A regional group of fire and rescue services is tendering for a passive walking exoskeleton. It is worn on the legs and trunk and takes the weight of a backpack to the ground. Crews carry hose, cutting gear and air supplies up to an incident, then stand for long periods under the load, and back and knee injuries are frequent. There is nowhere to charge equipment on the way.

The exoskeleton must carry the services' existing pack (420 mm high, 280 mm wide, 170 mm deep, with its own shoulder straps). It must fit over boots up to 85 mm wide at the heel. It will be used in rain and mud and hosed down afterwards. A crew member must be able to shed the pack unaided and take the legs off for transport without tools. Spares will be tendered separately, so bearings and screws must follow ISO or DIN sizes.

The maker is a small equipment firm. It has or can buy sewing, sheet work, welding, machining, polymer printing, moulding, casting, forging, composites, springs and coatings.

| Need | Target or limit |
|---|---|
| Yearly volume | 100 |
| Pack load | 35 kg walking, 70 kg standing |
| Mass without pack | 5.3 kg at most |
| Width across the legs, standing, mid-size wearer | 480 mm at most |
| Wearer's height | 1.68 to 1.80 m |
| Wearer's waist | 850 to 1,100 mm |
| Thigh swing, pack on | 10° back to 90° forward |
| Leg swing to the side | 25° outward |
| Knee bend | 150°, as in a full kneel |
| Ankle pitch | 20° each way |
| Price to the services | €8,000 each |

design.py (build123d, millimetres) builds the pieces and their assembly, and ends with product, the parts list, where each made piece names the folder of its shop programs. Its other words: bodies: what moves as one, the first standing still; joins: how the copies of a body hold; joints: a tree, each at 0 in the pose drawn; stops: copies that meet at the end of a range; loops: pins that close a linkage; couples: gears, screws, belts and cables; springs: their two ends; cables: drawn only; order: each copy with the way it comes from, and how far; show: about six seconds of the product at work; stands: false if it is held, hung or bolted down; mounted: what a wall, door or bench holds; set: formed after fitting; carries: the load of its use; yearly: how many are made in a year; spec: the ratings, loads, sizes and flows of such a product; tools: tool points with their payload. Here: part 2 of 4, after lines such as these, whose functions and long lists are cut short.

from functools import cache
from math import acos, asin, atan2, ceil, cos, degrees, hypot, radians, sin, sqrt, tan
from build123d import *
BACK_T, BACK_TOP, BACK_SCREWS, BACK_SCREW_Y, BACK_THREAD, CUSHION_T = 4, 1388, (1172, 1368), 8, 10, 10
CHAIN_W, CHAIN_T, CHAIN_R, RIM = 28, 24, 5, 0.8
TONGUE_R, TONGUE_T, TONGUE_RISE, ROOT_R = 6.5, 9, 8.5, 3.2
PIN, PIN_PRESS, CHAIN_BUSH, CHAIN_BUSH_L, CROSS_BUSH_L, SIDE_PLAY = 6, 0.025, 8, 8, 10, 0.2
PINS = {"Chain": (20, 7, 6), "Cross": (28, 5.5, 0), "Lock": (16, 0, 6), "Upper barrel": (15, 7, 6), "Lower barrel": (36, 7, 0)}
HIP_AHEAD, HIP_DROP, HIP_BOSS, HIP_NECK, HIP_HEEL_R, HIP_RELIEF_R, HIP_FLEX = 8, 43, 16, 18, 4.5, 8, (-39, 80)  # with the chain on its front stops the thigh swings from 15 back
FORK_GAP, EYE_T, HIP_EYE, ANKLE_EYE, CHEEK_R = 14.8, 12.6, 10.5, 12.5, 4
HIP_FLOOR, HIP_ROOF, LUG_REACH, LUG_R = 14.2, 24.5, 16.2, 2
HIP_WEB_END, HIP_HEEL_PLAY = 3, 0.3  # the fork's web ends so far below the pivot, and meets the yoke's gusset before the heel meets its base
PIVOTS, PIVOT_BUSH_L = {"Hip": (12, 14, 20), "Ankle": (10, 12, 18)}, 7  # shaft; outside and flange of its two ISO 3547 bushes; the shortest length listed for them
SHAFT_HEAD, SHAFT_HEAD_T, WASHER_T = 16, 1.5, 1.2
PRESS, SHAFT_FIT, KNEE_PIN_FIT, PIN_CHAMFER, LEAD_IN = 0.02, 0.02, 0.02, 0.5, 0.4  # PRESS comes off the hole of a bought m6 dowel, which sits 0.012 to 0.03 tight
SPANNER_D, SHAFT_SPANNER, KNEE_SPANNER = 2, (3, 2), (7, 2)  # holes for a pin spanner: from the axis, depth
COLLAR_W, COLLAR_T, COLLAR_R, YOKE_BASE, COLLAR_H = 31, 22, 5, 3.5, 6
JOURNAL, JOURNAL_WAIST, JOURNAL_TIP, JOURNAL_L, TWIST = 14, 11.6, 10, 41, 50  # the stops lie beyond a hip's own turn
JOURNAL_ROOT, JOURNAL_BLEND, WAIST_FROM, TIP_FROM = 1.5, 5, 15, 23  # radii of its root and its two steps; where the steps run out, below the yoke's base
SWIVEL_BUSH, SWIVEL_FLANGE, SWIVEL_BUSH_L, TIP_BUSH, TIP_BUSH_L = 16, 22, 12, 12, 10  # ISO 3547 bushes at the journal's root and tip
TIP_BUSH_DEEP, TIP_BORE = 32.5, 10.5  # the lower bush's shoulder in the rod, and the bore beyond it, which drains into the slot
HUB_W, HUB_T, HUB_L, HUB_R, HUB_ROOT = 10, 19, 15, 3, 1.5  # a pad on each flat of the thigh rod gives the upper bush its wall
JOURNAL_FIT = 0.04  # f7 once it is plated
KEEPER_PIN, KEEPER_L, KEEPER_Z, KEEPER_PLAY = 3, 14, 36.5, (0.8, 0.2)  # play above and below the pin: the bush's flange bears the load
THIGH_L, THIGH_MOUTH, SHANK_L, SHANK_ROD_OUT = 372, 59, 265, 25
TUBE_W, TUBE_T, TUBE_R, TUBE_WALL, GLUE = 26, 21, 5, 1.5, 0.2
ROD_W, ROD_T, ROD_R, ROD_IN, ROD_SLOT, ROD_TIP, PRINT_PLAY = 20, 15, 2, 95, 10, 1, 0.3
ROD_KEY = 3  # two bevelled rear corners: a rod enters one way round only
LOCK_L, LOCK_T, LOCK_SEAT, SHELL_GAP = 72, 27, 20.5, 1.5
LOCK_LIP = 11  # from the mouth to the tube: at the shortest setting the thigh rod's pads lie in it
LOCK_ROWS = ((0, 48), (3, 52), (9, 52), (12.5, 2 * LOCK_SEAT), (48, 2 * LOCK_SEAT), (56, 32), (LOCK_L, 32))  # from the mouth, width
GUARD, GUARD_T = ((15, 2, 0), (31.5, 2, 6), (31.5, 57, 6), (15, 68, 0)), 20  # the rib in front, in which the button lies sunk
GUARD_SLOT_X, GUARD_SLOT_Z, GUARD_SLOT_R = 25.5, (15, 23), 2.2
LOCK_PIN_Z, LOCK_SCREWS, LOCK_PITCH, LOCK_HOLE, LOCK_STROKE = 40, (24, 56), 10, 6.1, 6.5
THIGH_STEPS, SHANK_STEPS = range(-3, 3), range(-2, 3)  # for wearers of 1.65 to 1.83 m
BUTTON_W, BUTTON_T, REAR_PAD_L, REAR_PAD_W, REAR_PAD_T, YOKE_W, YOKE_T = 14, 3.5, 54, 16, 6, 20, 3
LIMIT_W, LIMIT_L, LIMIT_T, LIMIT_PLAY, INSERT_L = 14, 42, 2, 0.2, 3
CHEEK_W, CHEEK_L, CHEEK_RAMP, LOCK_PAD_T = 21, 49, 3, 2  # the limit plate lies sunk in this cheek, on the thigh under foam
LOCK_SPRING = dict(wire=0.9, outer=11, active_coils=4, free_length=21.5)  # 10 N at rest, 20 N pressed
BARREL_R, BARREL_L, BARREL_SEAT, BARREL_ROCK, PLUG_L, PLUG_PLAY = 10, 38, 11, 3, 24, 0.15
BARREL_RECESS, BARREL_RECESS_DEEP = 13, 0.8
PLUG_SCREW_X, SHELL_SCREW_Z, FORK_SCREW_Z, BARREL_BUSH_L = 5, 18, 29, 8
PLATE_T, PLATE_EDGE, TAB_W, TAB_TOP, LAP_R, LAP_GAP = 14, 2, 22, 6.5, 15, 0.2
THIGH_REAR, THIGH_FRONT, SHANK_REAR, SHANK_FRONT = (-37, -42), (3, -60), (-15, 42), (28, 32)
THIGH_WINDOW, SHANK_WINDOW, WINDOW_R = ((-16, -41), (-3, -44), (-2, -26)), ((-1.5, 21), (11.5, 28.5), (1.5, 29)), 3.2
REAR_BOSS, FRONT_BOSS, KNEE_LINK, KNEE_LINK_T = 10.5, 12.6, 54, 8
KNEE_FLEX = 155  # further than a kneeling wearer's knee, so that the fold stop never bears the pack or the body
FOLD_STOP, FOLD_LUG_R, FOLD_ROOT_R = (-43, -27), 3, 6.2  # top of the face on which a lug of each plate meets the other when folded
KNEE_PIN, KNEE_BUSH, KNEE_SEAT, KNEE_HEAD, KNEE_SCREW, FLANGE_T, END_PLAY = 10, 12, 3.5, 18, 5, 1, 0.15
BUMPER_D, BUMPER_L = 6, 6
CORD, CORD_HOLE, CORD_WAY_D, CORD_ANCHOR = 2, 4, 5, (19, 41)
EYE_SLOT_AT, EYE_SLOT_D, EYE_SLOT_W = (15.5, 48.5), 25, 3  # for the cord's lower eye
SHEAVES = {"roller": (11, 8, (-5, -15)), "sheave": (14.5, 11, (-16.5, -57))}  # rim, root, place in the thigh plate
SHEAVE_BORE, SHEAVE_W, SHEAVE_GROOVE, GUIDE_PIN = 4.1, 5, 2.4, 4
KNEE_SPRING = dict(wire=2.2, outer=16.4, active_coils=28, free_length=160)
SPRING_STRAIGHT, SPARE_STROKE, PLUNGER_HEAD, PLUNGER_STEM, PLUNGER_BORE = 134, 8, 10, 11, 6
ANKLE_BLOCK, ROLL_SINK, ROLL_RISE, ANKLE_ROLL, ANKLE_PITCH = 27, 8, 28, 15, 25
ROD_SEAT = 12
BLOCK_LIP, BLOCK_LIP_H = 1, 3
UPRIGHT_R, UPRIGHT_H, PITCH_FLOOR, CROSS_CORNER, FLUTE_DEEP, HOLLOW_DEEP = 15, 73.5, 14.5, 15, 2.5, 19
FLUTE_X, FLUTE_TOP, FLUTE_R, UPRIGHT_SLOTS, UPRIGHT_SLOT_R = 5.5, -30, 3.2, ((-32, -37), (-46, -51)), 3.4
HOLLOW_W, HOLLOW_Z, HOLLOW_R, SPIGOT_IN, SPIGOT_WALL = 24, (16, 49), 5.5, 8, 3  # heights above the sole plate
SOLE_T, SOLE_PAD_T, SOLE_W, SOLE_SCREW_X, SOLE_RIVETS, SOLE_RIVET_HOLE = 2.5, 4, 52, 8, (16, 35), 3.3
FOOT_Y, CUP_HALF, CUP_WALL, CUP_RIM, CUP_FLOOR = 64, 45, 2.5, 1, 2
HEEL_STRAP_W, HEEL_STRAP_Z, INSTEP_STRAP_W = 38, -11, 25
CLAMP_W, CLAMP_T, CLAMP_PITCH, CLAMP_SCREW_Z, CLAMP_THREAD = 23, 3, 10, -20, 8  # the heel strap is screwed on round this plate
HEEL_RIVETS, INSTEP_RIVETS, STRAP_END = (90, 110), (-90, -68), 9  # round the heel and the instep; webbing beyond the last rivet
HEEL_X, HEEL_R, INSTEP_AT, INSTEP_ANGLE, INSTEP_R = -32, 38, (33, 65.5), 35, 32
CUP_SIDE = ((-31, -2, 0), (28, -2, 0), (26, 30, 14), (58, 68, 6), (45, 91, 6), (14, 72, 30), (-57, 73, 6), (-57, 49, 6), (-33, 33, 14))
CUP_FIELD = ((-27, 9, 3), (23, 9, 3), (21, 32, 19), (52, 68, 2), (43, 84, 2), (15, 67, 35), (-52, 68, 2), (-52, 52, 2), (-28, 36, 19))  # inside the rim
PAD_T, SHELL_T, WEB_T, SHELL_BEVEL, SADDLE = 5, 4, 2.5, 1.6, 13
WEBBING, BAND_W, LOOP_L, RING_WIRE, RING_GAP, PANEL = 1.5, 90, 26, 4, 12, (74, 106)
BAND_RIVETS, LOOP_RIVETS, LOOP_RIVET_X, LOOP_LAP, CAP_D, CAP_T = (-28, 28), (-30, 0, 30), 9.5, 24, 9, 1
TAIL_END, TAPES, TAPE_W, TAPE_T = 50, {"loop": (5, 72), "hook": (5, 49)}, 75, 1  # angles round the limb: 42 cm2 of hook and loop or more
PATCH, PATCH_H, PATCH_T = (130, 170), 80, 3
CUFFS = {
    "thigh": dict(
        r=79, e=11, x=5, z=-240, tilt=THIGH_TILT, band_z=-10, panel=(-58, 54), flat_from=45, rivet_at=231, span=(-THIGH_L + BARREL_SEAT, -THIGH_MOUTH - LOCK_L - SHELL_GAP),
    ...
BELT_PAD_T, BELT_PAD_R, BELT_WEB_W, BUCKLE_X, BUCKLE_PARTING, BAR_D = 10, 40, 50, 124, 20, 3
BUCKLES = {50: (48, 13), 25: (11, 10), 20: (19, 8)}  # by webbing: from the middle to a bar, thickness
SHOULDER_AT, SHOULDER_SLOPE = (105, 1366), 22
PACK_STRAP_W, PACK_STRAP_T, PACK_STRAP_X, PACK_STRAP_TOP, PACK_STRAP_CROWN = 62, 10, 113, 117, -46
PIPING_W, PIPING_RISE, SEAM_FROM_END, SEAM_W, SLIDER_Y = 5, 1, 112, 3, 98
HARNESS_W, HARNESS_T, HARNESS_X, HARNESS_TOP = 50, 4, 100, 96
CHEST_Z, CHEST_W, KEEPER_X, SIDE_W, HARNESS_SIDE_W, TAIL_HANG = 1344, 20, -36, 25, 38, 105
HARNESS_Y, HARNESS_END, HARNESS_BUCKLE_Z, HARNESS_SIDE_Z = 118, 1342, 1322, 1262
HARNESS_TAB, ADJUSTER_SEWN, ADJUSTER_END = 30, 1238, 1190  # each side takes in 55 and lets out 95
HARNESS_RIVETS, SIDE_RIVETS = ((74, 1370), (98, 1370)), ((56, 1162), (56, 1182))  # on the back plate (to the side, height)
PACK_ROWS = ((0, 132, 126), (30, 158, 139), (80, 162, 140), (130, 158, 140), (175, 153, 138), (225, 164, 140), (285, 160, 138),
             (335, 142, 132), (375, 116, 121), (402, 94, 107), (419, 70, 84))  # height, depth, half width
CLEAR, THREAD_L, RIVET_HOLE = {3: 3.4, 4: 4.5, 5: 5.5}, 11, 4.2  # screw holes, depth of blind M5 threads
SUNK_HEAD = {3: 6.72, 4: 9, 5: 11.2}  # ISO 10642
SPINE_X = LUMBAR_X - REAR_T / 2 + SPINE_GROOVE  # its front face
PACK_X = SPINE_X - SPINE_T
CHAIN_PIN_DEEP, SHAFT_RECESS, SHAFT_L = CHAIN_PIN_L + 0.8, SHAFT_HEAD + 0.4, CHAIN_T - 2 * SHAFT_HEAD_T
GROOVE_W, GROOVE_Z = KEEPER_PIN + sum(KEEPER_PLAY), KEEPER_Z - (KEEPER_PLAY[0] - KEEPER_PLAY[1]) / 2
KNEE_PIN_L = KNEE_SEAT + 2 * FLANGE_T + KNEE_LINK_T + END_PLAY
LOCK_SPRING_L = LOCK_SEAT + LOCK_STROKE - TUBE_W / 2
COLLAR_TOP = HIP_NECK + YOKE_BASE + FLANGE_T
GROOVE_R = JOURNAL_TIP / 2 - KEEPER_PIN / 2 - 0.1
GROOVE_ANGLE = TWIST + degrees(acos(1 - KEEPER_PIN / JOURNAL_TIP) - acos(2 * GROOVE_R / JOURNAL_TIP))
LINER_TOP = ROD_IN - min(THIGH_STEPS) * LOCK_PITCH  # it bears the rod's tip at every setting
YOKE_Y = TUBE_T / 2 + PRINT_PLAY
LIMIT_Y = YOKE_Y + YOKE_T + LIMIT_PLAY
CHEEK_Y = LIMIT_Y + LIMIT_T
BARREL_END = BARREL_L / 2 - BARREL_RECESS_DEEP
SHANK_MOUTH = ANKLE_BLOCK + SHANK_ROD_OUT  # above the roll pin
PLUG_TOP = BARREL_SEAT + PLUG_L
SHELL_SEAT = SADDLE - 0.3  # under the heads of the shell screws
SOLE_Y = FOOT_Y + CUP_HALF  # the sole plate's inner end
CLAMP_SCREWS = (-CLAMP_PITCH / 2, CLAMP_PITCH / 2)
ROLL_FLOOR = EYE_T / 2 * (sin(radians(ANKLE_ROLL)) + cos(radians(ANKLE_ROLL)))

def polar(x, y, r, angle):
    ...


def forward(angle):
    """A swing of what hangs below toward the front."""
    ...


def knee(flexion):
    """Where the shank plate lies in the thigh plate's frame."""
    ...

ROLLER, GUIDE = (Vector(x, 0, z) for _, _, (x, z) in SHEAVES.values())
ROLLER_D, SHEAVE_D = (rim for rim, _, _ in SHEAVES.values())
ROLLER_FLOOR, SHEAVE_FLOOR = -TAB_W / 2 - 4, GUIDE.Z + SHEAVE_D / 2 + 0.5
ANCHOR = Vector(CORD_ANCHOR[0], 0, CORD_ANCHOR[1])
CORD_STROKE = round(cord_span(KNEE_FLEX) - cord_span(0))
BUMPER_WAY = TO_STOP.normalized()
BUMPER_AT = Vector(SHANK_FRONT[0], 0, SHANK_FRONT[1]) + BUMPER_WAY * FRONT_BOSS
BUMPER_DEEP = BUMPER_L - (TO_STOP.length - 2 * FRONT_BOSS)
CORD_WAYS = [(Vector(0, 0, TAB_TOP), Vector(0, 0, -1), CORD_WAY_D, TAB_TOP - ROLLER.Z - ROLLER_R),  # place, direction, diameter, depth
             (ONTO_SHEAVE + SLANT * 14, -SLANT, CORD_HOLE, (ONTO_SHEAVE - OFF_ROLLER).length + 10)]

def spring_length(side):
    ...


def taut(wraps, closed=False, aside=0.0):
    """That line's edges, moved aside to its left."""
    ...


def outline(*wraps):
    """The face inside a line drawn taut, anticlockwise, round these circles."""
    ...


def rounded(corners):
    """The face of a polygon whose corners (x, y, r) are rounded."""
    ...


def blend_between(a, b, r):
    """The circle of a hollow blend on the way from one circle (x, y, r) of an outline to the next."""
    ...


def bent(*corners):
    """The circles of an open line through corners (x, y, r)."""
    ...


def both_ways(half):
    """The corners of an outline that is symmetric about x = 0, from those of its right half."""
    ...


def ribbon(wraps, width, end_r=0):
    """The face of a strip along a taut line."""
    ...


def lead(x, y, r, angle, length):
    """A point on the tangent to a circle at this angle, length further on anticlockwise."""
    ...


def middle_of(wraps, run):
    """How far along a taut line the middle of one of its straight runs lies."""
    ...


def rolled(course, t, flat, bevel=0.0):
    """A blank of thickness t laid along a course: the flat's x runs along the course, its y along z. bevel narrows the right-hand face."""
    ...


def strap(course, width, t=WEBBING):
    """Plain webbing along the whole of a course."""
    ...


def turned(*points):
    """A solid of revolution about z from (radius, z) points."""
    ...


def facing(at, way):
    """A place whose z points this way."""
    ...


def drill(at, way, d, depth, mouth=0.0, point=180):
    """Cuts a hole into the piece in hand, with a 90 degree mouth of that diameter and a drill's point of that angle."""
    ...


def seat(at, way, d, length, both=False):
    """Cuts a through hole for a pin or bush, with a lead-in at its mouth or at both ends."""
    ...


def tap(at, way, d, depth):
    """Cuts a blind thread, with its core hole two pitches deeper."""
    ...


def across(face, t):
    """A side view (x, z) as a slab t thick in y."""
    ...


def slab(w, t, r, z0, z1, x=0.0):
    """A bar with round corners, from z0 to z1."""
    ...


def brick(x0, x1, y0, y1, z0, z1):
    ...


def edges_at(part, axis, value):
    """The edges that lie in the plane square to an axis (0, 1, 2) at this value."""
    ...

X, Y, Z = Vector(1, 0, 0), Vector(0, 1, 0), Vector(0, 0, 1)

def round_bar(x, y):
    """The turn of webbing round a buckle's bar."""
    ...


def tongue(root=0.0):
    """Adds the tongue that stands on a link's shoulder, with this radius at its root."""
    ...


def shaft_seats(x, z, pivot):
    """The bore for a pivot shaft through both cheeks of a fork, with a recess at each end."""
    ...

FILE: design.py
def make_hip_housing():
    w, top, bottom, boss = CHAIN_W / 2, -TONGUE_RISE, -HIP_DROP - HIP_BOSS, HIP_BOSS - 0.3
    blend = (w + 8, -HIP_DROP + sqrt((boss + 8.1) ** 2 - (w + 8 - HIP_AHEAD) ** 2), -8)
    lean = radians(-HIP_FLEX[0])
    heel = (HIP_HEEL_R - w, -HIP_DROP - (HIP_NECK - HIP_HEEL_PLAY - HIP_HEEL_R - (w + HIP_AHEAD - HIP_HEEL_R) * sin(lean)) / cos(lean), HIP_HEEL_R)
    relief = blend_between(heel, (HIP_AHEAD, -HIP_DROP, boss), HIP_RELIEF_R)
    with BuildPart() as part:
        add(across(outline((-w, top, 0), heel, relief, (HIP_AHEAD, -HIP_DROP, boss), blend, (w, top, 0)), CHAIN_T))
        fillet([e for y in (-1, 1) for e in edges_at(part, 1, y * CHAIN_T / 2) if e.center().Z < top - 1], CHEEK_R)
        tongue(ROOT_R)
        # The floor of the slot stops the yoke's lug at full flexion; the end of the web behind it stops the yoke's gusset at full extension
        slot = rounded(both_ways([(FORK_GAP / 2, bottom - 5, 0), (FORK_GAP / 2, HIP_ROOF - HIP_DROP, 5.2)]))
        extrude(Plane.YZ.offset(HIP_AHEAD - HIP_FLOOR) * slot, amount=50, dir=X, mode=Mode.SUBTRACT)
        add(brick(-CHAIN_W, 0, -FORK_GAP / 2, FORK_GAP / 2, bottom, -HIP_DROP - HIP_WEB_END), mode=Mode.SUBTRACT)
        shaft_seats(HIP_AHEAD, -HIP_DROP, "Hip")
    return part.part


def twist_groove():
    """What stays of the journal at the keeper pin: its two flats are the twist stops."""
    return outline(lead(0, 0, GROOVE_R, -GROOVE_ANGLE, -12), (0, 0, GROOVE_R), lead(0, 0, GROOVE_R, GROOVE_ANGLE, 12), (-12, 0, 0))


def journal_section():
    """Half of the twist journal, which steps down toward its tip as the bending moment does."""
    root, waist, tip = ((d - JOURNAL_FIT) / 2 for d in (JOURNAL, JOURNAL_WAIST, JOURNAL_TIP))
    with BuildSketch() as half:
        Rectangle(root, JOURNAL_L, align=(Align.MIN, Align.MAX))
        for r, start in ((waist, WAIST_FROM), (tip, TIP_FROM)):
            with Locations((r, JOURNAL_BLEND - start)):
                RectangleRounded(JOURNAL, JOURNAL_L, JOURNAL_BLEND, align=(Align.MIN, Align.MAX), mode=Mode.SUBTRACT)
        chamfer(half.vertices().group_by(Axis.Y)[0].sort_by(Axis.X)[-1], PIN_CHAMFER)
    return half.sketch.face()


def make_hip_yoke():
    """Of pre-hardened steel: every stop of the hip bends its journal, which bears 115 N m. A gusset over the journal leads that into the eye."""
    eye, base, lean = HIP_EYE, -HIP_NECK - YOKE_BASE, -HIP_FLEX[0]
    lug = polar(0, 0, LUG_REACH, 180 - HIP_FLEX[1] - degrees(acos((HIP_FLOOR - LUG_R) / LUG_REACH)))
    front, hollow = COLLAR_W / 2 - HIP_AHEAD, eye + ROOT_R + 0.1
    throat = (front + ROOT_R, -sqrt(hollow**2 - (front + ROOT_R) ** 2), -ROOT_R)
    nape = (*polar(0, 0, hollow, 180 + lean - degrees(asin((ROOT_R - HIP_WEB_END) / hollow))), -ROOT_R)
    toe = HIP_WEB_END / sin(radians(lean)) - HIP_NECK / tan(radians(lean)) - ROOT_R * tan(radians(lean / 2))
    with BuildPart() as part:
        neck = outline((toe, -HIP_NECK - 1, 0), (front, -HIP_NECK - 1, 0), throat, (0, 0, eye), (*lug, LUG_R), (0, 0, eye),
                       nape, (toe, ROOT_R - HIP_NECK, -ROOT_R), (toe - 0.5, -HIP_NECK, 0))
        add(across(neck, EYE_T))
        add(slab(COLLAR_W, COLLAR_T, COLLAR_R, base, -HIP_NECK, -HIP_AHEAD))
        revolve(Pos(-HIP_AHEAD, 0, base) * (Plane.XZ * journal_section()), axis=Axis((-HIP_AHEAD, 0, 0), Z))
        fillet(edges_at(part, 2, base).filter_by(lambda e: e.is_closed), JOURNAL_ROOT)
        with BuildSketch(Plane((-HIP_AHEAD, 0, base - GROOVE_Z))):
            Circle(JOURNAL_TIP / 2 + 1)
            add(twist_groove(), mode=Mode.SUBTRACT)
        extrude(amount=GROOVE_W / 2, both=True, mode=Mode.SUBTRACT)
        seat((0, EYE_T / 2, 0), -Y, PIVOTS["Hip"][1], EYE_T, both=True)
    return part.part


def headed_pin(head, shank, length):
    """Its head stands on z = 0."""
    c, t = PIN_CHAMFER, SHAFT_HEAD_T
    return turned((0, t), (head / 2 - c, t), (head / 2, t - c), (head / 2, 0), (shank / 2, 0), (shank / 2, c - length), (shank / 2 - c, -length), (0, -length))


def spanner_holes(reach, depth):
    """They hold a headed pin while its screw is turned."""
    return [((way * reach, 0, SHAFT_HEAD_T), -Z, SPANNER_D, depth) for way in (-1, 1)]


def make_shaft(pivot):
    with BuildPart() as part:
        add(headed_pin(SHAFT_HEAD, PIVOTS[pivot][0] - SHAFT_FIT, SHAFT_L))
        tap((0, 0, -SHAFT_L), Z, 5, THREAD_L)
        for hole in spanner_holes(*SHAFT_SPANNER):
            drill(*hole, point=118)
    return part.part


def make_hip_shaft():
    return make_shaft("Hip")


def make_ankle_shaft():
    return make_shaft("Ankle")


def make_hinge_pin(kind):
    """Its tip is at z = 0. Only the seat at its other end is pressed, so the bush meets the running size alone; a thread there draws it out."""
    length, pressed, thread = PINS[kind]
    run, c = (PIN - SHAFT_FIT) / 2, PIN_CHAMFER
    end = (PIN + PIN_PRESS) / 2 if pressed else run
    step = [(run, length - pressed - c), (end, length - pressed)] if pressed else []
    with BuildPart() as part:
        add(turned((0, 0), (run - c, 0), (run, c), *step, (end, length - c), (end - c, length), (0, length)))
        if thread:
            tap((0, 0, length), -Z, 4, thread)
    return part.part


def make_ring(bore, outside, length):
    with BuildPart() as part:
        with BuildSketch():
            Circle(outside / 2)
            Circle(bore / 2, mode=Mode.SUBTRACT)
        extrude(amount=length)
    return part.part


# ---------------------------------------------------------------- rods, struts and length locks
THIGH_HOLES = [-THIGH_MOUTH - LOCK_PIN_Z - k * LOCK_PITCH for k in THIGH_STEPS]
SHANK_HOLES = [SHANK_MOUTH + LOCK_PIN_Z + k * LOCK_PITCH for k in SHANK_STEPS]
SHANK_OUT = SHANK_STEPS[-1] * LOCK_PITCH + 1  # where the slot's end meets the stop screw
# Root, tip, the two ends of the slot, lock holes
THIGH_ROD = (-COLLAR_TOP, -THIGH_MOUTH - ROD_IN, (7 - THIGH_MOUTH - ROD_IN, -THIGH_MOUTH - 2), THIGH_HOLES)
SHANK_ROD = (ROD_SEAT, SHANK_MOUTH + ROD_IN, (SHANK_MOUTH + 5, SHANK_MOUTH + LOCK_SCREWS[1] + SHANK_OUT + 1.5), SHANK_HOLES)
KEEPER_AT = (JOURNAL_TIP / 2, -ROD_T / 2, FLANGE_T - COLLAR_TOP - KEEPER_Z)
HUB_END = -COLLAR_TOP - HUB_L


def keyed(play, z0, z1):
    """The rod's section with its two bevelled corners, grown by play, from z0 to z1."""
    w, t, r, key = ROD_W / 2 + play, ROD_T / 2 + play, ROD_R + play, ROD_KEY + play * (2 - sqrt(2))
    section = rounded([(w, -t, r), (w, t, r), (key - w, t, 0), (-w, t - key, 0), (-w, key - t, 0), (key - w, -t, 0)])
    return Solid.extrude(Pos(0, 0, z0) * section, (0, 0, z1 - z0))


def rod(root, tip, slot, holes):
    """A bar with a lightening slot and the lock holes in its rear flange."""
    with BuildPart() as part:
        add(keyed(0, *sorted((root, tip))))
        chamfer(edges_at(part, 2, tip), ROD_TIP)
        add(across(outline((0, slot[0] + ROD_SLOT / 2, ROD_SLOT / 2), (0, slot[1] - ROD_SLOT / 2, ROD_SLOT / 2)), ROD_T + 2), mode=Mode.SUBTRACT)
        for z in holes:
            drill((-ROD_W / 2, 0, z), X, LOCK_HOLE, ROD_W / 2)
    return part.part


def make_thigh_rod():
    """Its origin is on the strut's line at the height of the hip pivot. Of the yoke's steel: every stop of the hip bends it at its lock holes."""
    with BuildPart() as part:
        add(rod(*THIGH_ROD))
        add(across(rounded(both_ways([(HUB_W / 2, HUB_END, HUB_R), (HUB_W / 2, -COLLAR_TOP, 0)])), HUB_T))
        fillet([e for y in (-1, 1) for e in edges_at(part, 1, y * ROD_T / 2) if abs(e.center().X) < HUB_W / 2 + 0.5 and e.center().Z > HUB_END - 0.5], HUB_ROOT)
        drill((0, 0, -COLLAR_TOP), -Z, SWIVEL_BUSH, SWIVEL_BUSH_L, SWIVEL_BUSH + 1, point=118)
        drill((0, 0, -COLLAR_TOP), -Z, TIP_BUSH, TIP_BUSH_DEEP, point=118)
        drill((0, 0, -COLLAR_TOP), -Z, TIP_BORE, JOURNAL_L, point=118)
        seat(KEEPER_AT, Y, KEEPER_PIN - PRESS, ROD_T)
    return part.part


def make_shank_rod():
    """Its origin is the roll pin."""
    return rod(*SHANK_ROD)


def over_rod(z0, z1):
    return slab(ROD_W + 2 * GLUE, ROD_T + 2 * GLUE, ROD_R + GLUE, z0, z1)


def over_hub(play, z0, z1):
    """The room for the thigh rod's two pads and their roots."""
    return slab(HUB_W + 2 * (HUB_ROOT + play), HUB_T + 2 * play, HUB_ROOT + play, z0, z1)


def make_swivel_collar():
    """It stands below the rod's shoulder, so that the bush's flange bears on metal alone."""
    with BuildPart() as part:
        add(slab(COLLAR_W, COLLAR_T, COLLAR_R, -COLLAR_H, -PRINT_PLAY))
        chamfer(edges_at(part, 2, -PRINT_PLAY), RIM)
        add(over_rod(-COLLAR_H - 1, 1), mode=Mode.SUBTRACT)
        add(over_hub(GLUE, -COLLAR_H - 1, 1), mode=Mode.SUBTRACT)
    return part.part


def make_ankle_block():
    """Its origin is the roll pin. The rod stands on the floor of the upper socket; the floor of the lower one is the roll stop."""
    with BuildPart() as part:
        add(slab(CHAIN_W, CHAIN_T, CHAIN_R, -ROLL_SINK, ANKLE_BLOCK))
        add(slab(CHAIN_W + 2 * BLOCK_LIP, CHAIN_T + 2 * BLOCK_LIP, CHAIN_R + BLOCK_LIP, ANKLE_BLOCK - BLOCK_LIP_H, ANKLE_BLOCK))
        add(over_rod(ROD_SEAT, ANKLE_BLOCK + 1), mode=Mode.SUBTRACT)
        chamfer(edges_at(part, 2, -ROLL_SINK) + edges_at(part, 2, ANKLE_BLOCK), RIM)
        add(slab(EYE_T + 2 * SIDE_PLAY, CHAIN_T - 4, 1.7, -ROLL_SINK - 1, ROLL_FLOOR), mode=Mode.SUBTRACT)
        seat((CHAIN_W / 2, 0, 0), -X, PIN, CHAIN_W)
    return part.part


def strut_holes(length):
    """(Place, direction, diameter, depth) of a strut's holes; z runs from the lock's mouth to the knee."""
    screws = [((x, TUBE_T / 2, length - z), -Y, CLEAR[4], 3) for x in (-PLUG_SCREW_X, PLUG_SCREW_X) for z in (SHELL_SCREW_Z, FORK_SCREW_Z)]
    return [((TUBE_W / 2, 0, LOCK_PIN_Z), -X, CHAIN_BUSH, TUBE_W + 1), *(((0, TUBE_T / 2, z), -Y, CLEAR[3], 3) for z in LOCK_SCREWS), *screws]


def make_strut(length):
    with BuildPart() as part:
        with BuildSketch(Plane.XY.offset(LOCK_LIP)):
            RectangleRounded(TUBE_W, TUBE_T, TUBE_R)
            RectangleRounded(TUBE_W - 2 * TUBE_WALL, TUBE_T - 2 * TUBE_WALL, TUBE_R - TUBE_WALL, mode=Mode.SUBTRACT)
        extrude(amount=length - BARREL_SEAT - LOCK_LIP)
        for hole in strut_holes(length):
            drill(*hole)
    return part.part


def make_thigh_strut():
    return make_strut(THIGH_L - THIGH_MOUTH)


def make_shank_strut():
    return make_strut(SHANK_L)


def in_tube(play, z0, z1):
    return slab(TUBE_W - 2 * (TUBE_WALL + play), TUBE_T - 2 * (TUBE_WALL + play), TUBE_R - TUBE_WALL - play, z0, z1)


def over_tube(z0, z1):
    return slab(TUBE_W + 2 * GLUE, TUBE_T + 2 * GLUE, TUBE_R + GLUE, z0, z1)


def make_guide_liner():
    with BuildPart() as part:
        add(in_tube(GLUE, LOCK_LIP, LINER_TOP))
        add(keyed(SIDE_PLAY, 0, LINER_TOP + 1), mode=Mode.SUBTRACT)
        drill((-TUBE_W / 2, 0, LOCK_PIN_Z), X, CHAIN_BUSH + 2 * PRINT_PLAY, TUBE_W / 2)
        for z in LOCK_SCREWS:
            drill((0, TUBE_T / 2, z), -Y, 4, TUBE_T + 1)
    return part.part

@cache
def make_lock_housing():
    """Its origin is the mouth, with z along the strut. It serves the right shank and the left thigh, and its mirror image the other two."""
    low, high = LOCK_PIN_Z - YOKE_W / 2 - PRINT_PLAY, LOCK_PIN_Z + YOKE_W / 2 + PRINT_PLAY
    with BuildPart() as part:
        for z, width in LOCK_ROWS:
            with BuildSketch(Plane.XY.offset(z)):
                RectangleRounded(width, LOCK_T, 7)
        loft(ruled=True)
        guard = across(rounded(GUARD), GUARD_T)
        add(guard.fillet(2, [e for y in (-1, 1) for e in edges_at(guard, 1, y * GUARD_T / 2) if e.center().X > GUARD[0][0] + 1]))
        add(across(outline(*((GUARD_SLOT_X, z, GUARD_SLOT_R) for z in GUARD_SLOT_Z)), LOCK_T), mode=Mode.SUBTRACT)
        for y, grown in ((CHEEK_Y, 0), (YOKE_Y + PRINT_PLAY, CHEEK_RAMP)):
            with BuildSketch(Plane.XZ.offset(-y)):
                with Locations((0, LOCK_PIN_Z)):
                    RectangleRounded(CHEEK_W + 2 * grown, CHEEK_L + 2 * grown, 6 + grown)
        loft()
        with BuildSketch(Plane.XZ.offset(-CHEEK_Y)):
            with Locations((0, LOCK_PIN_Z)):
                RectangleRounded(LIMIT_W + 2 * PRINT_PLAY, LIMIT_L + 2 * PRINT_PLAY, 3)
        extrude(amount=LIMIT_T, mode=Mode.SUBTRACT)
        add(brick(-40, 40, YOKE_Y - PRINT_PLAY, 30, low, high), mode=Mode.SUBTRACT)
        add(brick(LOCK_SEAT, 40, -BUTTON_W / 2 - PRINT_PLAY, 30, low, high), mode=Mode.SUBTRACT)
        add(over_tube(LOCK_LIP, LOCK_L + 1), mode=Mode.SUBTRACT)
        add(keyed(0.5, -1, LOCK_LIP + 1), mode=Mode.SUBTRACT)
        add(over_hub(0.5, -1, LOCK_LIP + 1), mode=Mode.SUBTRACT)
        drill((-LOCK_SEAT, 0, LOCK_PIN_Z), X, CHAIN_BUSH + GLUE, LOCK_SEAT)
        drill((LOCK_SEAT, 0, LOCK_PIN_Z), -X, LOCK_SPRING["outer"] + 2 * PRINT_PLAY, LOCK_SEAT)
        for z in LOCK_SCREWS:
            drill((0, LIMIT_Y, z), -Y, 4, INSERT_L + 1)
    return part.part


def make_lock_button():
    """Pressing the front pad pushes the rear pad, which carries the lock pin, away from the rod. Pad, spring and pin lie on one line."""
    front, rear, back, half = LOCK_SEAT + LOCK_STROKE, -LOCK_SEAT, -LOCK_SEAT - REAR_PAD_T, REAR_PAD_L / 2
    with BuildPart() as part:
        add(across(rounded([(rear, -half, 0), (rear - 3.2, -half, 2), (back, -YOKE_W / 2 - 3, 10), (back, YOKE_W / 2 + 3, 10), (rear - 3.2, half, 2), (rear, half, 0)]), REAR_PAD_W))
        with BuildSketch():
            add(rounded([(back, 0, 0), (rear, 0, 0), (rear, YOKE_Y, 0), (front, YOKE_Y, 0), (front, -BUTTON_W / 2, 0), (front + BUTTON_T, -BUTTON_W / 2, 1),
                         (front + BUTTON_T, YOKE_Y + YOKE_T, 5), (back, YOKE_Y + YOKE_T, 5)]))
        extrude(amount=YOKE_W / 2, both=True)
        drill((back, 0, 0), X, CLEAR[4], REAR_PAD_T + 1, SUNK_HEAD[4])
    return part.part


def limit_plate_flat():
    with BuildSketch() as flat:
        RectangleRounded(LIMIT_W, LIMIT_L, 3)
        with Locations([(0, z - LOCK_PIN_Z) for z in LOCK_SCREWS]):
            Circle(CLEAR[3] / 2, mode=Mode.SUBTRACT)
    return flat.sketch.face()


def make_limit_plate():
    with BuildPart() as part:
        extrude(limit_plate_flat(), amount=LIMIT_T)
        for z in LOCK_SCREWS:
            drill((0, z - LOCK_PIN_Z, LIMIT_T), -Z, CLEAR[3], LIMIT_T + 1, SUNK_HEAD[3])
    return part.part


def lock_pad_flat():
    return rounded(both_ways([(CHEEK_W / 2, -CHEEK_L / 2, 6), (CHEEK_W / 2, CHEEK_L / 2, 6)]))


def make_lock_pad():
    """Its face lies level with the cuff pad's."""
    with BuildPart() as part:
        extrude(lock_pad_flat(), amount=LOCK_PAD_T)
    return part.part


def make_coil(spring, length):
    return make_ring(spring["outer"] - 2 * spring["wire"], spring["outer"], length)


def make_lock_spring():
    return make_coil(LOCK_SPRING, LOCK_SPRING_L)


def make_knee_spring(side):
    return make_coil(KNEE_SPRING, spring_length(side))


def make_plunger():
    """Its head rides on the knee spring and holds the cord's upper eye on a cross pin; its stem guides the spring and never bottoms."""
    stem = SPRING_STRAIGHT - CORD_STROKE - SPARE_STROKE
    with BuildPart() as part:
        add(in_tube(PRINT_PLAY, 0, PLUNGER_HEAD))
        add(turned((0, 1), (PLUNGER_STEM / 2, 1), (PLUNGER_STEM / 2, 1 - stem), (PLUNGER_STEM / 2 - 1, -stem), (0, -stem)))
        drill((0, 0, -stem), Z, PLUNGER_BORE, stem)
        add(slab(KEEPER_PIN + 2 * CORD + 1, CORD_HOLE, 1.5, -PLUNGER_HEAD, PLUNGER_HEAD + 1), mode=Mode.SUBTRACT)
        drill((0, TUBE_T / 2, PLUNGER_HEAD / 2), -Y, KEEPER_PIN + PRINT_PLAY, TUBE_T)
    return part.part


def make_cord_sheave(kind):
    rim, root, _ = SHEAVES[kind]
    with BuildPart() as part:
        with BuildSketch(Plane.XZ):
            with Locations((SHEAVE_BORE / 2, 0)):
                Rectangle((rim - SHEAVE_BORE) / 2, SHEAVE_W, align=(Align.MIN, Align.CENTER))
            with Locations((rim / 2, 0)):
                SlotOverall(rim - root, SHEAVE_GROOVE, mode=Mode.SUBTRACT)
        revolve(axis=Axis.Z)
    return part.part


# ---------------------------------------------------------------- knee
def make_barrel_fork():
    """Its origin is the barrel's axis, with z into the strut. The socket's lips are the stops."""
    half = PLATE_T / 2 / cos(radians(BARREL_ROCK)) + 0.65 * BARREL_R * tan(radians(BARREL_ROCK))
    with BuildPart() as part:
        with Locations(Rot(0, 90, 0)):
            Cylinder(BARREL_R, BARREL_L)
        chamfer(part.edges().filter_by(GeomType.CIRCLE), 1)
        add(brick(-TUBE_W / 2, TUBE_W / 2, -BARREL_R, BARREL_R, 0, BARREL_SEAT))
        plug = in_tube(PLUG_PLAY, BARREL_SEAT, PLUG_TOP)
        add(plug.chamfer(1, None, edges_at(plug, 2, PLUG_TOP)))
        add(slab(TAB_W + 2 * END_PLAY, 2 * half, 2.2, -BARREL_R - 1, TAB_TOP + 1), mode=Mode.SUBTRACT)
        for way in (-1, 1):
            drill((way * BARREL_L / 2, 0, 0), X * -way, BARREL_RECESS, BARREL_RECESS_DEEP)
        seat((BARREL_END, 0, 0), -X, PIN, 2 * BARREL_END, both=True)
        drill((0, 0, PLUG_TOP), -Z, CORD_HOLE, PLUG_TOP)
        for x in (-PLUG_SCREW_X, PLUG_SCREW_X):
            for z in (SHELL_SCREW_Z, FORK_SCREW_Z):
                drill((x, TUBE_T / 2, z), -Y, 4, TUBE_T)
    return part.part


def knee_plate(side_view, window, rear, front, hand):
    """The plate is halved round its rear pivot, so that the two plates lap there; hand is the side (in y) that stays."""
    with BuildPart() as part:
        add(across(side_view - outline(*((*p, WINDOW_R) for p in window)), PLATE_T))
        fillet(edges_at(part, 1, PLATE_T / 2) + edges_at(part, 1, -PLATE_T / 2), PLATE_EDGE)
        drill((rear[0], -hand * PLATE_T / 2, rear[1]), Y * hand, 2 * LAP_R, PLATE_T / 2 + LAP_GAP)
        for (x, z), pin_side, back in ((rear, hand, hand * LAP_GAP), (front, -hand, hand * PLATE_T / 2)):
            drill((x, pin_side * PLATE_T / 2, z), Y * -pin_side, KNEE_PIN, KNEE_SEAT)
            drill((x, back, z), Y * pin_side, CLEAR[KNEE_SCREW], PLATE_T, SUNK_HEAD[KNEE_SCREW])
        seat((TAB_W / 2, 0, 0), -X, CHAIN_BUSH, TAB_W, both=True)
    return part.part


def fold_lug(place, rear, way):
    """Tip and root circles of a plate's stop lug. place is the folded plate's in the thigh plate's frame; way is the side of the stop face that it lies on."""
    pivot = (place * Pos(rear[0], 0, rear[1])).position
    x = FOLD_STOP[0] - way * FOLD_ROOT_R
    root = (x, 0, pivot.Z + sqrt((REAR_BOSS + FOLD_ROOT_R + 0.1) ** 2 - (x - pivot.X) ** 2))
    tip, root = ((place.inverse() * Pos(p)).position for p in ((FOLD_STOP[0] + way * FOLD_LUG_R, 0, FOLD_STOP[1]), root))
    return (tip.X, tip.Z, FOLD_LUG_R), (root.X, root.Z, -FOLD_ROOT_R)


@cache
def make_thigh_plate():
    w, r = TAB_W / 2, 3
    side_view = outline((w - r, TAB_TOP - r, r), (r - w, TAB_TOP - r, r), (-w - 12, -15, -12), *fold_lug(Pos(), THIGH_REAR, 1), (*THIGH_REAR, REAR_BOSS),
                        (-23.5, -72, -12), (*THIGH_FRONT, FRONT_BOSS), (w + 60, -24, -60))
    with BuildPart() as part:
        add(knee_plate(side_view, THIGH_WINDOW, THIGH_REAR, THIGH_FRONT, -1))
        for way in CORD_WAYS:
            drill(*way, point=118)
        slot = SHEAVE_W + 2 * SIDE_PLAY
        add(slab(SHEAVE_D + slot, slot, slot / 2 - 0.05, GUIDE.Z - 20, SHEAVE_FLOOR, GUIDE.X), mode=Mode.SUBTRACT)
        add(Pos(ROLLER_FLOOR, 0, ROLLER.Z) * Rot(0, 90, 0) * slab(ROLLER_D + slot, slot, slot / 2 - 0.05, 0, 2 * TAB_W), mode=Mode.SUBTRACT)
        for at in (ROLLER, GUIDE):
            seat(at + Y * PLATE_T / 2, -Y, GUIDE_PIN - PRESS, PLATE_T)
    return part.part.solid()


@cache
def make_shank_plate():
    w, r = TAB_W / 2, 3
    side_view = outline((r - w, r - TAB_TOP, r), (w - r, r - TAB_TOP, r), (w + 7, 11.5, -7), (*SHANK_FRONT, FRONT_BOSS), (9.5, 58, -13),
                        (*SHANK_REAR, REAR_BOSS), *fold_lug(knee(KNEE_FLEX), SHANK_REAR, -1)[::-1], (-w - 12, 11, -12))
    with BuildPart() as part:
        add(knee_plate(side_view, SHANK_WINDOW, SHANK_REAR, SHANK_FRONT, 1))
        with Locations(facing((EYE_SLOT_AT[0], 0, EYE_SLOT_AT[1]), Y)):
            Cylinder(EYE_SLOT_D / 2, EYE_SLOT_W, mode=Mode.SUBTRACT)
        seat(ANCHOR - Y * PLATE_T / 2, Y, KEEPER_PIN - PRESS, PLATE_T)
        drill(BUMPER_AT, -BUMPER_WAY, BUMPER_D, BUMPER_DEEP, point=118)
    return part.part.solid()


def make_knee_link():
    """It lies along -z from its pivot on the thigh plate; its rounded face is toward -y."""
    with BuildPart() as part:
        add(across(outline((0, 0, REAR_BOSS), (0, -KNEE_LINK, REAR_BOSS)) - outline((0, -17, 4.2), (0, 17 - KNEE_LINK, 4.2)), KNEE_LINK_T))
        fillet(edges_at(part, 1, -KNEE_LINK_T / 2), PLATE_EDGE)
        for z in (0, -KNEE_LINK):
            seat((0, KNEE_LINK_T / 2, z), -Y, KNEE_BUSH, KNEE_LINK_T)
    return part.part


def make_knee_pin():
    with BuildPart() as part:
        add(headed_pin(KNEE_HEAD, KNEE_PIN - KNEE_PIN_FIT, KNEE_PIN_L))
        drill((0, 0, SHAFT_HEAD_T), -Z, KNEE_SCREW, KNEE_PIN_L + 2)
        for hole in spanner_holes(*KNEE_SPANNER):
            drill(*hole)
    return part.part


# ---------------------------------------------------------------- cuffs
def cuff_place(cuff, hand=1):
    """The limb's axis in the frame of its strut."""
    return Pos(cuff["x"], hand * (SADDLE + PAD_T + cuff["r"]), cuff["z"]) * forward(-cuff["tilt"])


def shell_course(cuff, depth=SHELL_T / 2):
    """Round the strut's side of the limb, this deep in the shell; it ends in the flat that carries the strap loop."""
    e, r = cuff["e"], cuff["r"] + PAD_T + depth
    return [lead(-e, 0, r, 180, -10), (-e, 0, r), (e, 0, r), lead(e, 0, r, cuff["flat_from"] - 90, 45)]


def buckle_place(cuff):
    """On that flat, at the rear edge of the shell's front bar: x runs on toward the front."""
    return Pos(*polar(cuff["e"], 0, cuff["r"] + PAD_T + SHELL_T / 2, cuff["flat_from"] - 90), cuff["band_z"]) * Rot(0, 0, cuff["flat_from"])


def band_rivets(cuff):
    """Places on the shell's rear bar, with z pointing outward."""
    x, y = polar(-cuff["e"], 0, cuff["r"] + PAD_T + SHELL_T, cuff["rivet_at"])
    return [((x, y, z), Vector(polar(0, 0, 1, cuff["rivet_at"]))) for z in BAND_RIVETS]


@cache
def make_shell(limb):
    """A windowed frame round the limb, on a saddle that cradles the strut: screwed at the knee, free to grow in its sleeve at the lock."""
    cuff = CUFFS[limb]
    knee_end, lock_end = cuff["span"]
    way = 1 if lock_end > knee_end else -1
    frame = rounded(cuff["shell"]).cut(*(rounded(w) for w in cuff["windows"])).face()
    with BuildPart() as part:
        course = shell_course(cuff)
        add(cuff_place(cuff) * rolled(course, SHELL_T, Pos(middle_of(course, 1), 0) * frame, SHELL_BEVEL))
        course = shell_course(cuff, SHELL_T / 2 - 0.4)
        for rib in cuff["ribs"]:
            line = bent(rib[0], *((*p, 12) for p in rib[1:-1]), rib[-1])
            add(cuff_place(cuff) * rolled(course, WEB_T + 0.5, Pos(middle_of(course, 1), 0) * ribbon(line, 8, 2), 0.8))
        for z, flare in ((knee_end, 16), (knee_end + way * 40, 24), (lock_end - way * 50, 24), (lock_end - way * 15, 16)):
            with BuildSketch(Plane.XY.offset(z)):
                add(rounded(both_ways([(TUBE_W / 2 + 2.2, -2, 1), (flare, SADDLE - 2.5, 1), (flare, SADDLE + 4, 0)])))
        loft(ruled=True)
        sleeve = slab(LOCK_ROWS[-1][1], LOCK_T, 7, *sorted((lock_end, lock_end - way * 55)))
        slope = rounded([(-30, lock_end - way * 20, 0), (30, lock_end - way * 80, 0), (30, lock_end + way, 0), (-30, lock_end + way, 0)])
        add(sleeve & Solid.extrude(Plane.YZ.offset(-30) * slope, (60, 0, 0)))
        e, r = cuff["e"], cuff["r"] + PAD_T
        add(cuff_place(cuff) * Solid.extrude(Pos(0, 0, -200) * outline((-e, 0, r - 0.02), (e, 0, r - 0.02)), (0, 0, 400)), mode=Mode.SUBTRACT)
        add(over_tube(-400, 0), mode=Mode.SUBTRACT)
        for x in (-PLUG_SCREW_X, PLUG_SCREW_X):
            at = (x, SHELL_SEAT, knee_end + way * (SHELL_SCREW_Z - BARREL_SEAT))
            drill(at, -Y, CLEAR[4], 5)
            add(facing(at, Y) * Solid.make_cylinder(4.3, 8), mode=Mode.SUBTRACT)
            drill((x, TUBE_T / 2, knee_end + way * (FORK_SCREW_Z - BARREL_SEAT)), Y, 8.6, 10)  # the fork's screws bear on the tube itself
        for at, out in band_rivets(cuff):
            rivet = cuff_place(cuff) * Pos(0, 0, cuff["band_z"]) * facing(at, out)
            add(rivet * turned((0, 1), (CLEAR[4] / 2, 1), (CLEAR[4] / 2, -CUP_WALL), (CAP_D / 2 + 0.5, -CUP_WALL), (CAP_D / 2 + 0.5, -SHELL_T - 1), (0, -SHELL_T - 1)), mode=Mode.SUBTRACT)
        for z in LOOP_RIVETS:
            add(cuff_place(cuff) * buckle_place(cuff) * facing((LOOP_RIVET_X, -SHELL_T, z), Y) * Solid.make_cylinder(CLEAR[4] / 2, 2 * SHELL_T), mode=Mode.SUBTRACT)
    return part.part


def cuff_pad_blank(limb):
    """From the inner side of the limb round the back to the shell's front edge."""
    cuff = CUFFS[limb]
    e, r = cuff["e"], cuff["r"] + PAD_T / 2
    course = [lead(e, 0, r, 32, -7), (e, 0, r), (-e, 0, r), (e, 0, r), lead(e, 0, r, -14, 7)]
    return course, PAD_T, Pos(middle_of(course, 2), 0) * rounded(cuff["pad"])


@cache
def make_cuff_pad(limb):
    with BuildPart() as part:
        add(rolled(*cuff_pad_blank(limb)))
    return part.part


def loop_course():
    """Round the shell's front bar and the ring's rear bar. Its ends lap on the outside, and rivets go through the lap, the bar and the inner layer."""
    r, under = (SHELL_T + WEBBING) / 2, LOOP_L - RING_WIRE
    lap = r + WEBBING + 0.1
    return [(under, -r, 0), (0, 0, -r), (LOOP_L, (r - lap) / 2, -(r + lap) / 2), (under - LOOP_LAP, -lap, 0)]


def make_strap_loop():
    with BuildPart() as part:
        add(strap(loop_course(), BAND_W))
        for z in LOOP_RIVETS:
            drill((LOOP_RIVET_X, -2 * SHELL_T, z), Y, RIVET_HOLE, 4 * SHELL_T)
    return part.part


def band_course(limb):
    """One length of webbing: from its tail round the ring's front bar, then round the limb and up onto the shell's rear bar."""
    cuff = CUFFS[limb]
    e, r = cuff["e"], cuff["r"] + PAD_T + WEBBING / 2
    bar, turn = (buckle_place(cuff) * Pos(LOOP_L + (SHELL_T - RING_WIRE) / 2 + RING_GAP, 0)).position, (RING_WIRE + WEBBING) / 2
    rear, tail = (*polar(-e, 0, SHELL_T, cuff["rivet_at"]), r), r + WEBBING + 2 * TAPE_T
    return [lead(e, 0, tail, TAIL_END, 4), (e, 0, -tail), (bar.X, bar.Y, -turn), (e, 0, r), (-e, 0, r), rear, lead(*rear, cuff["rivet_at"] + degrees((STRAP_END - 2) / r), 2)]


def make_cuff_band(limb):
    with BuildPart() as part:
        add(strap(band_course(limb), BAND_W))
        for at, out in band_rivets(CUFFS[limb]):
            drill(at, out, RIVET_HOLE, 2 * WEBBING)
    return part.part


def tape_course(limb, kind):
    """The loop tape is sewn on the band in front of the limb, and the hook tape under the tail that closes on it."""
    cuff, (start, end) = CUFFS[limb], TAPES[kind]
    circle = (cuff["e"], 0, cuff["r"] + PAD_T + WEBBING + TAPE_T * (0.5 if kind == "loop" else 1.5))
    return [lead(*circle, start, -1), circle, lead(*circle, end, 1)]


def make_cuff_tape(limb, kind):
    return strap(tape_course(limb, kind), TAPE_W, TAPE_T)


def patch_course(limb):
    """The padded patch that is sewn on the band behind the limb."""
    circle = (-CUFFS[limb]["e"], 0, CUFFS[limb]["r"] + PAD_T + WEBBING + PATCH_T / 2)
    return [lead(*circle, PATCH[0], -2), circle, lead(*circle, PATCH[1], 2)]


def make_cuff_patch(limb):
    return strap(patch_course(limb), PATCH_H, PATCH_T)


def panel_course(limb):
    """On the inner side of the limb, where the panel is sewn over the band and holds it to the pad."""
    cuff = CUFFS[limb]
    e, r = cuff["e"], cuff["r"] + PAD_T + 1.5 * WEBBING
    return [lead(e, 0, r, PANEL[0], -3), (e, 0, r), (-e, 0, r), lead(-e, 0, r, PANEL[1], 3)]


def panel_height(limb):
    return CUFFS[limb]["panel"][1] - CUFFS[limb]["panel"][0]


def make_cuff_panel(limb):
    return strap(panel_course(limb), panel_height(limb))


# ---------------------------------------------------------------- ankle and stirrup
def make_ankle_cross():
    """Its origin is the pitch axis. Its two lower corners meet the floor of the upright's fork."""
    eye, w = ANKLE_EYE, EYE_T / 2
    low = (PITCH_FLOOR - CROSS_CORNER * sin(radians(ANKLE_PITCH))) / cos(radians(ANKLE_PITCH))
    blend = sqrt((eye + 5.6) ** 2 - (w + 5.5) ** 2)
    with BuildPart() as part:
        add(across(outline((-CROSS_CORNER, -low, 0), (0, 0, eye), (CROSS_CORNER, -low, 0), (0, 0, eye), (w + 5.5, blend, -5.5), (w, ROLL_RISE + w, 0),
                           (-w, ROLL_RISE + w, 0), (-w - 5.5, blend, -5.5), (0, 0, eye)), EYE_T))
        seat((0, w, 0), -Y, PIVOTS["Ankle"][1], EYE_T, both=True)
        seat((w, 0, ROLL_RISE), -X, CHAIN_BUSH, EYE_T)
    return part.part


def hollow(less=0.0):
    """The outline of the upright's hollow, made smaller all round; heights count from the sole plate."""
    w, r = HOLLOW_W / 2 - less, HOLLOW_R - less
    return rounded(both_ways([(w, HOLLOW_Z[0] + less, r), (w, HOLLOW_Z[1] - less, r)]))


def make_ankle_upright():
    """Its origin is the pitch axis; fluted outside, hollowed on the side of the foot."""
    face = -CHAIN_T / 2
    with BuildPart() as part:
        add(across(outline((UPRIGHT_R, -UPRIGHT_H, 0), (0, 0, UPRIGHT_R), (-UPRIGHT_R, -UPRIGHT_H, 0)), CHAIN_T))
        fillet(edges_at(part, 1, face).filter_by(lambda e: e.center().Z > 1 - UPRIGHT_H), CHEEK_R)
        add(brick(-20, 20, -FORK_GAP / 2, FORK_GAP / 2, -PITCH_FLOOR, 20), mode=Mode.SUBTRACT)
        for x in (-FLUTE_X, FLUTE_X):
            add(Pos(0, face) * across(outline((x, -UPRIGHT_H - 5, FLUTE_R), (x, FLUTE_TOP, FLUTE_R)), 2 * FLUTE_DEEP), mode=Mode.SUBTRACT)
        for ends in UPRIGHT_SLOTS:
            extrude(Plane.YZ * outline(*((0, z, UPRIGHT_SLOT_R) for z in ends)), amount=CHAIN_W, both=True, mode=Mode.SUBTRACT)
        for x in CLAMP_SCREWS:
            tap((x, face, CLAMP_SCREW_Z), Y, 4, CLAMP_THREAD)
        add(Pos(0, -face, -UPRIGHT_H) * across(hollow(), 2 * HOLLOW_DEEP), mode=Mode.SUBTRACT)
        shaft_seats(0, 0, "Ankle")
        for x in (-SOLE_SCREW_X, SOLE_SCREW_X):
            tap((x, 0, -UPRIGHT_H), Z, 5, THREAD_L)
    return part.part


def sole_flat(screw_hole, rivet_hole, windows):
    with BuildSketch() as flat:
        add(rounded(both_ways([(UPRIGHT_R + 2, -CHAIN_T / 2, 4), (UPRIGHT_R + 2, 6, 6), (SOLE_W / 2, 16, 6), (SOLE_W / 2, SOLE_Y, 8)])))
        with GridLocations(2 * SOLE_SCREW_X, 0, 2, 1):
            Circle(screw_hole / 2, mode=Mode.SUBTRACT)
        with Locations((0, FOOT_Y)):
            with GridLocations(2 * SOLE_RIVETS[0], 2 * SOLE_RIVETS[1], 2, 2):
                Circle(rivet_hole / 2, mode=Mode.SUBTRACT)
            if windows:
                RectangleRounded(36, 44, 8, mode=Mode.SUBTRACT)
                SlotOverall(76, 20, rotation=90, mode=Mode.SUBTRACT)
    return flat.sketch.face()


def sole_plate_flat():
    return sole_flat(CLEAR[5], SOLE_RIVET_HOLE, True)


def sole_pad_flat():
    return sole_flat(10.5, 7, False)


def make_sole_plate():
    with BuildPart() as part:
        extrude(sole_plate_flat(), amount=SOLE_T)
    return part.part


def make_sole_pad():
    with BuildPart() as part:
        extrude(sole_pad_flat(), amount=SOLE_PAD_T)
    return part.part


INSTEP = Pos(INSTEP_AT[0], 0, INSTEP_AT[1]) * forward(INSTEP_ANGLE)


def foot_form(out):
    """The room for the shoe's heel, grown by out."""
    w = CUP_HALF + out
    plan = rounded([(HEEL_X - HEEL_R - out, -w, HEEL_R + out), (120, -w, 0), (120, w, 0), (HEEL_X - HEEL_R - out, w, HEEL_R + out)])
    instep = rounded([(-200, -w, 0), (INSTEP_R + out, -w, INSTEP_R + out), (INSTEP_R + out, w, INSTEP_R + out), (-200, w, 0)])
    floor = CUP_FLOOR if not out else 0
    front = rounded(both_ways([(w, floor, 4 + out), (w, 120, 0)]))
    solid = Solid.extrude(plan, (0, 0, 110)) & INSTEP * Solid.extrude(Pos(0, 0, -120) * instep, (0, 0, 240))
    return solid & Solid.extrude(Plane.YZ.offset(-90) * front, (200, 0, 0))


def heel_rivets():
    """Places on the inside of the cup's inner wing, with z pointing outward; heights count from the strap's middle."""
    return [facing(polar(HEEL_X, CUP_HALF - HEEL_R, HEEL_R, angle), polar(0, 0, 1, angle)) for angle in HEEL_RIVETS]


def instep_rivets():
    """The same on an instep wing, in the frame of the instep straps."""
    return [facing(polar(0, INSTEP_R - CUP_HALF, INSTEP_R, angle), polar(0, 0, 1, angle)) for angle in INSTEP_RIVETS]


def punch(places, d):
    for place in places:
        add(place * Pos(0, 0, -2 * WEBBING) * Solid.make_cylinder(d / 2, 2 * WEBBING + CUP_WALL + CUP_RIM), mode=Mode.SUBTRACT)


@cache
def make_heel_cup():
    """A perforated U under the heel, with a raised rim and wings toward the heel and the instep.

    When the heel lifts, the roof of the upright's hollow bears on the spigot, and the outer wall hands the load straight to the instep strap.
    """
    heel = [Pos(0, 0, UPRIGHT_H + HEEL_STRAP_Z) * place for place in heel_rivets()]
    spigot = FOOT_Y - CHAIN_T / 2 + SPIGOT_IN - CUP_HALF - 1
    with BuildPart() as part:
        add(foot_form(CUP_WALL + CUP_RIM) & across(rounded(CUP_SIDE), 120))
        add(foot_form(0), mode=Mode.SUBTRACT)
        field = rounded(CUP_FIELD)
        add(across(field, 120) - foot_form(CUP_WALL), mode=Mode.SUBTRACT)
        spots = [((k + row % 2 / 2) * 11 - 47, 15 + row * 9.3) for row in range(6) for k in range(9)]
        spots = [p for p in spots if field.is_inside(p) and field.outer_wire().distance_to(p) > 4.2 and p[0] < 27]
        inner = [p for p in spots if min(hypot(p[0] - at.position.X, p[1] - at.position.Z) for at in heel) > CAP_D - 1]
        for vents, way in ((inner, Y), ([p for p in spots if hollow().distance_to(p) > 4], -Y)):
            with BuildSketch(Plane.XZ):
                with Locations(vents):
                    Circle(2.8)
            extrude(amount=60, dir=way, mode=Mode.SUBTRACT)
        add(Pos(0, -CUP_HALF - 1 - spigot / 2) * across(hollow(PRINT_PLAY) - hollow(PRINT_PLAY + SPIGOT_WALL), spigot))
        punch([*heel, *(INSTEP * Rot(flip, 0, 0) * place for flip in (0, 180) for place in instep_rivets())], CLEAR[4])
        with Locations([(i * SOLE_RIVETS[0], j * SOLE_RIVETS[1]) for i in (-1, 1) for j in (-1, 1)]):
            Hole((SOLE_RIVET_HOLE + 2 * PRINT_PLAY) / 2, CUP_FLOOR + 1)
    return part.part


ON_CUP = CUP_WALL + CUP_RIM + WEBBING / 2


def heel_strap_course():
    """From inside the inner wing round the heel, over the clamp plate on the ankle fork, round its front edge and back under it."""
    y, under, turn = CUP_HALF - HEEL_R, CHEEK_R + WEBBING / 2, (CLAMP_T + WEBBING) / 2
    inside, edge = (HEEL_X, FOOT_Y + y, HEEL_R - WEBBING / 2), (-CLAMP_W / 2, CHEEK_R - CHAIN_T / 2)
    return [lead(*inside, HEEL_RIVETS[0], -STRAP_END), inside, (HEEL_X, FOOT_Y - y, HEEL_R + ON_CUP), (*edge, under + 2 * turn),
            (CLAMP_W / 2, -CHAIN_T / 2 - WEBBING / 2 - turn, turn), (*edge, -under), lead(*edge, under, 225, -STRAP_END)]


def heel_strap_holes():
    """Places in the middle of the webbing, with z square to it: two in each layer at the screws."""
    return [facing((x, -CHAIN_T / 2 - WEBBING / 2 - out, CLAMP_SCREW_Z - HEEL_STRAP_Z), Y) for x in CLAMP_SCREWS for out in (0, CLAMP_T + WEBBING)]


def make_heel_strap():
    with BuildPart() as part:
        add(strap(heel_strap_course(), HEEL_STRAP_W))
        punch([Pos(0, FOOT_Y) * place for place in heel_rivets()] + heel_strap_holes(), RIVET_HOLE)
    return part.part


def clamp_flat():
    with BuildSketch() as flat:
        RectangleRounded(CLAMP_W, HEEL_STRAP_W, 1.5)
        with Locations([(x, CLAMP_SCREW_Z - HEEL_STRAP_Z) for x in CLAMP_SCREWS]):
            Circle(CLEAR[4] / 2, mode=Mode.SUBTRACT)
    return flat.sketch.face()


def make_heel_clamp():
    """With the heel lifted the strap pulls on its edge with 245 N, which its two screws take in shear."""
    with BuildPart() as part:
        extrude(clamp_flat(), amount=CLAMP_T)
    return part.part


INSTEP_BAR = INSTEP_R + ON_CUP + (BAR_D + WEBBING) / 2

def instep_strap_course():
    """From inside the wing round the buckle's bar; the tail, 45 long, lies back over the wing."""
    y, outside = INSTEP_R - CUP_HALF, INSTEP_R + ON_CUP + WEBBING / 2
    inside = (0, y, INSTEP_R - WEBBING / 2)
    return [lead(*inside, INSTEP_RIVETS[0], -STRAP_END), inside, round_bar(INSTEP_BAR, -BUCKLES[INSTEP_STRAP_W][0]), (0, y, -outside), lead(0, y, outside, -56, -4)]


def make_instep_strap():
    with BuildPart() as part:
        add(strap(instep_strap_course(), INSTEP_STRAP_W))
        for place in instep_rivets():
            add(place * Pos(0, 0, -2 * WEBBING) * Solid.make_cylinder(RIVET_HOLE / 2, 3 * WEBBING), mode=Mode.SUBTRACT)
    return part.part


# ---------------------------------------------------------------- harness and pack straps
def shoulder(hand=1):
    """The frame of the shoulder straps: x forward, y out of the sloping right shoulder but into the left one, z along the slope."""
    return Pos(0, -hand * SHOULDER_AT[0], SHOULDER_AT[1]) * Rot(hand * (90 + SHOULDER_SLOPE), 0, 0)


def on_shoulder(y, z):
    """A point of the right side (to the side, height) in that frame's (y, z)."""
    p = (shoulder().inverse() * Pos(0, -y, z)).position
    return p.Y, p.Z


def shoulder_blank(rear, front, top, radii, t, width, start, crown, end):
    """A bow-shaped blank that runs up the back, over the shoulder and down the chest."""
    course = bent((rear, -60), (rear, top, radii[0]), (front, top, radii[1]), (front, -150))
    length, (v0, w0), (v1, w1) = sum(e.length for e in taut(course)), on_shoulder(*start), on_shoulder(*end)
    apex = middle_of(course, 1)
    line = bent((v0 + 60, w0), (apex - 95, crown, 120), (apex + 105, crown, 260), (length - 150 - v1, w1))
    return course, t, ribbon(line, width, 8)


def pack_strap_blank():
    t = PACK_STRAP_T
    return shoulder_blank(PACK_X + t / 2, PACK_STRAP_X - t / 2, PACK_STRAP_TOP - t / 2, (55, 105), t, PACK_STRAP_W, (84, 1398), PACK_STRAP_CROWN, (118, 1234))


@cache
def make_pack_strap():
    """Piping stands round its two fields, and a seam runs across between them."""
    course, t, flat = pack_strap_blank()
    seam = Pos(flat.bounding_box().max.X - SEAM_FROM_END, 0) * Face.make_rect(SEAM_W, 1000)
    with BuildPart() as part:
        add(rolled(course, t, flat))
        for field in (Face(flat.outer_wire().offset_2d(-PIPING_W)) - seam).faces():
            add(rolled(course, t + 2 * PIPING_RISE, field) - strap(course, 400, t - 2 * PIPING_RISE), mode=Mode.SUBTRACT)
    return part.part


def harness_blank():
    t = HARNESS_T
    course, _, flat = shoulder_blank(SPINE_X + BACK_T + t / 2, HARNESS_X - t / 2, HARNESS_TOP - t / 2, (66, 80), t, HARNESS_W, (86, 1354), -36, (HARNESS_Y, HARNESS_END))
    holes = [Pos(v + 60, w) * Face(Wire.make_circle(RIVET_HOLE / 2)) for v, w in (on_shoulder(*p) for p in HARNESS_RIVETS)]
    return course, t, flat.cut(*holes).face()


def pack_side_blank():
    """From the ladder lock under the arm to the side of the pack; heights count from the floor."""
    x, side = PACK_STRAP_X + WEBBING / 2, -PACK_ROWS[2][2] - WEBBING / 2
    course = bent((x, -85), (x, -174, 38), (PACK_X - 18, side, 30), (PACK_X - 82, side))
    length = sum(e.length for e in taut(course))
    return course, WEBBING, ribbon([(14, 1246, 0), (length - 20, 1126, 0)], SIDE_W, 2)


HARNESS_BAR = HARNESS_X - HARNESS_T / 2


def harness_tab_course():
    """Sewn on both faces of the shoulder strap's end, round the buckle's upper bar; x forward, y up, from the buckle's middle."""
    r, top = (HARNESS_T + WEBBING) / 2, HARNESS_END + HARNESS_TAB - HARNESS_BUCKLE_Z
    return [(-r, top, 0), (0, BUCKLES[SIDE_W][0], r), (r, top, 0)]


def make_harness_tab():
    return strap(harness_tab_course(), SIDE_W)


def adjuster_course():
    """Sewn low on the side strap; it runs up round the buckle's lower bar, and its tail is pulled down to tighten."""
    bar = round_bar(0, -BUCKLES[SIDE_W][0])
    return [(bar[2], ADJUSTER_SEWN - HARNESS_BUCKLE_Z, 0), bar, (-bar[2], ADJUSTER_END - HARNESS_BUCKLE_Z, 0)]


def make_harness_adjuster():
    return strap(adjuster_course(), SIDE_W)
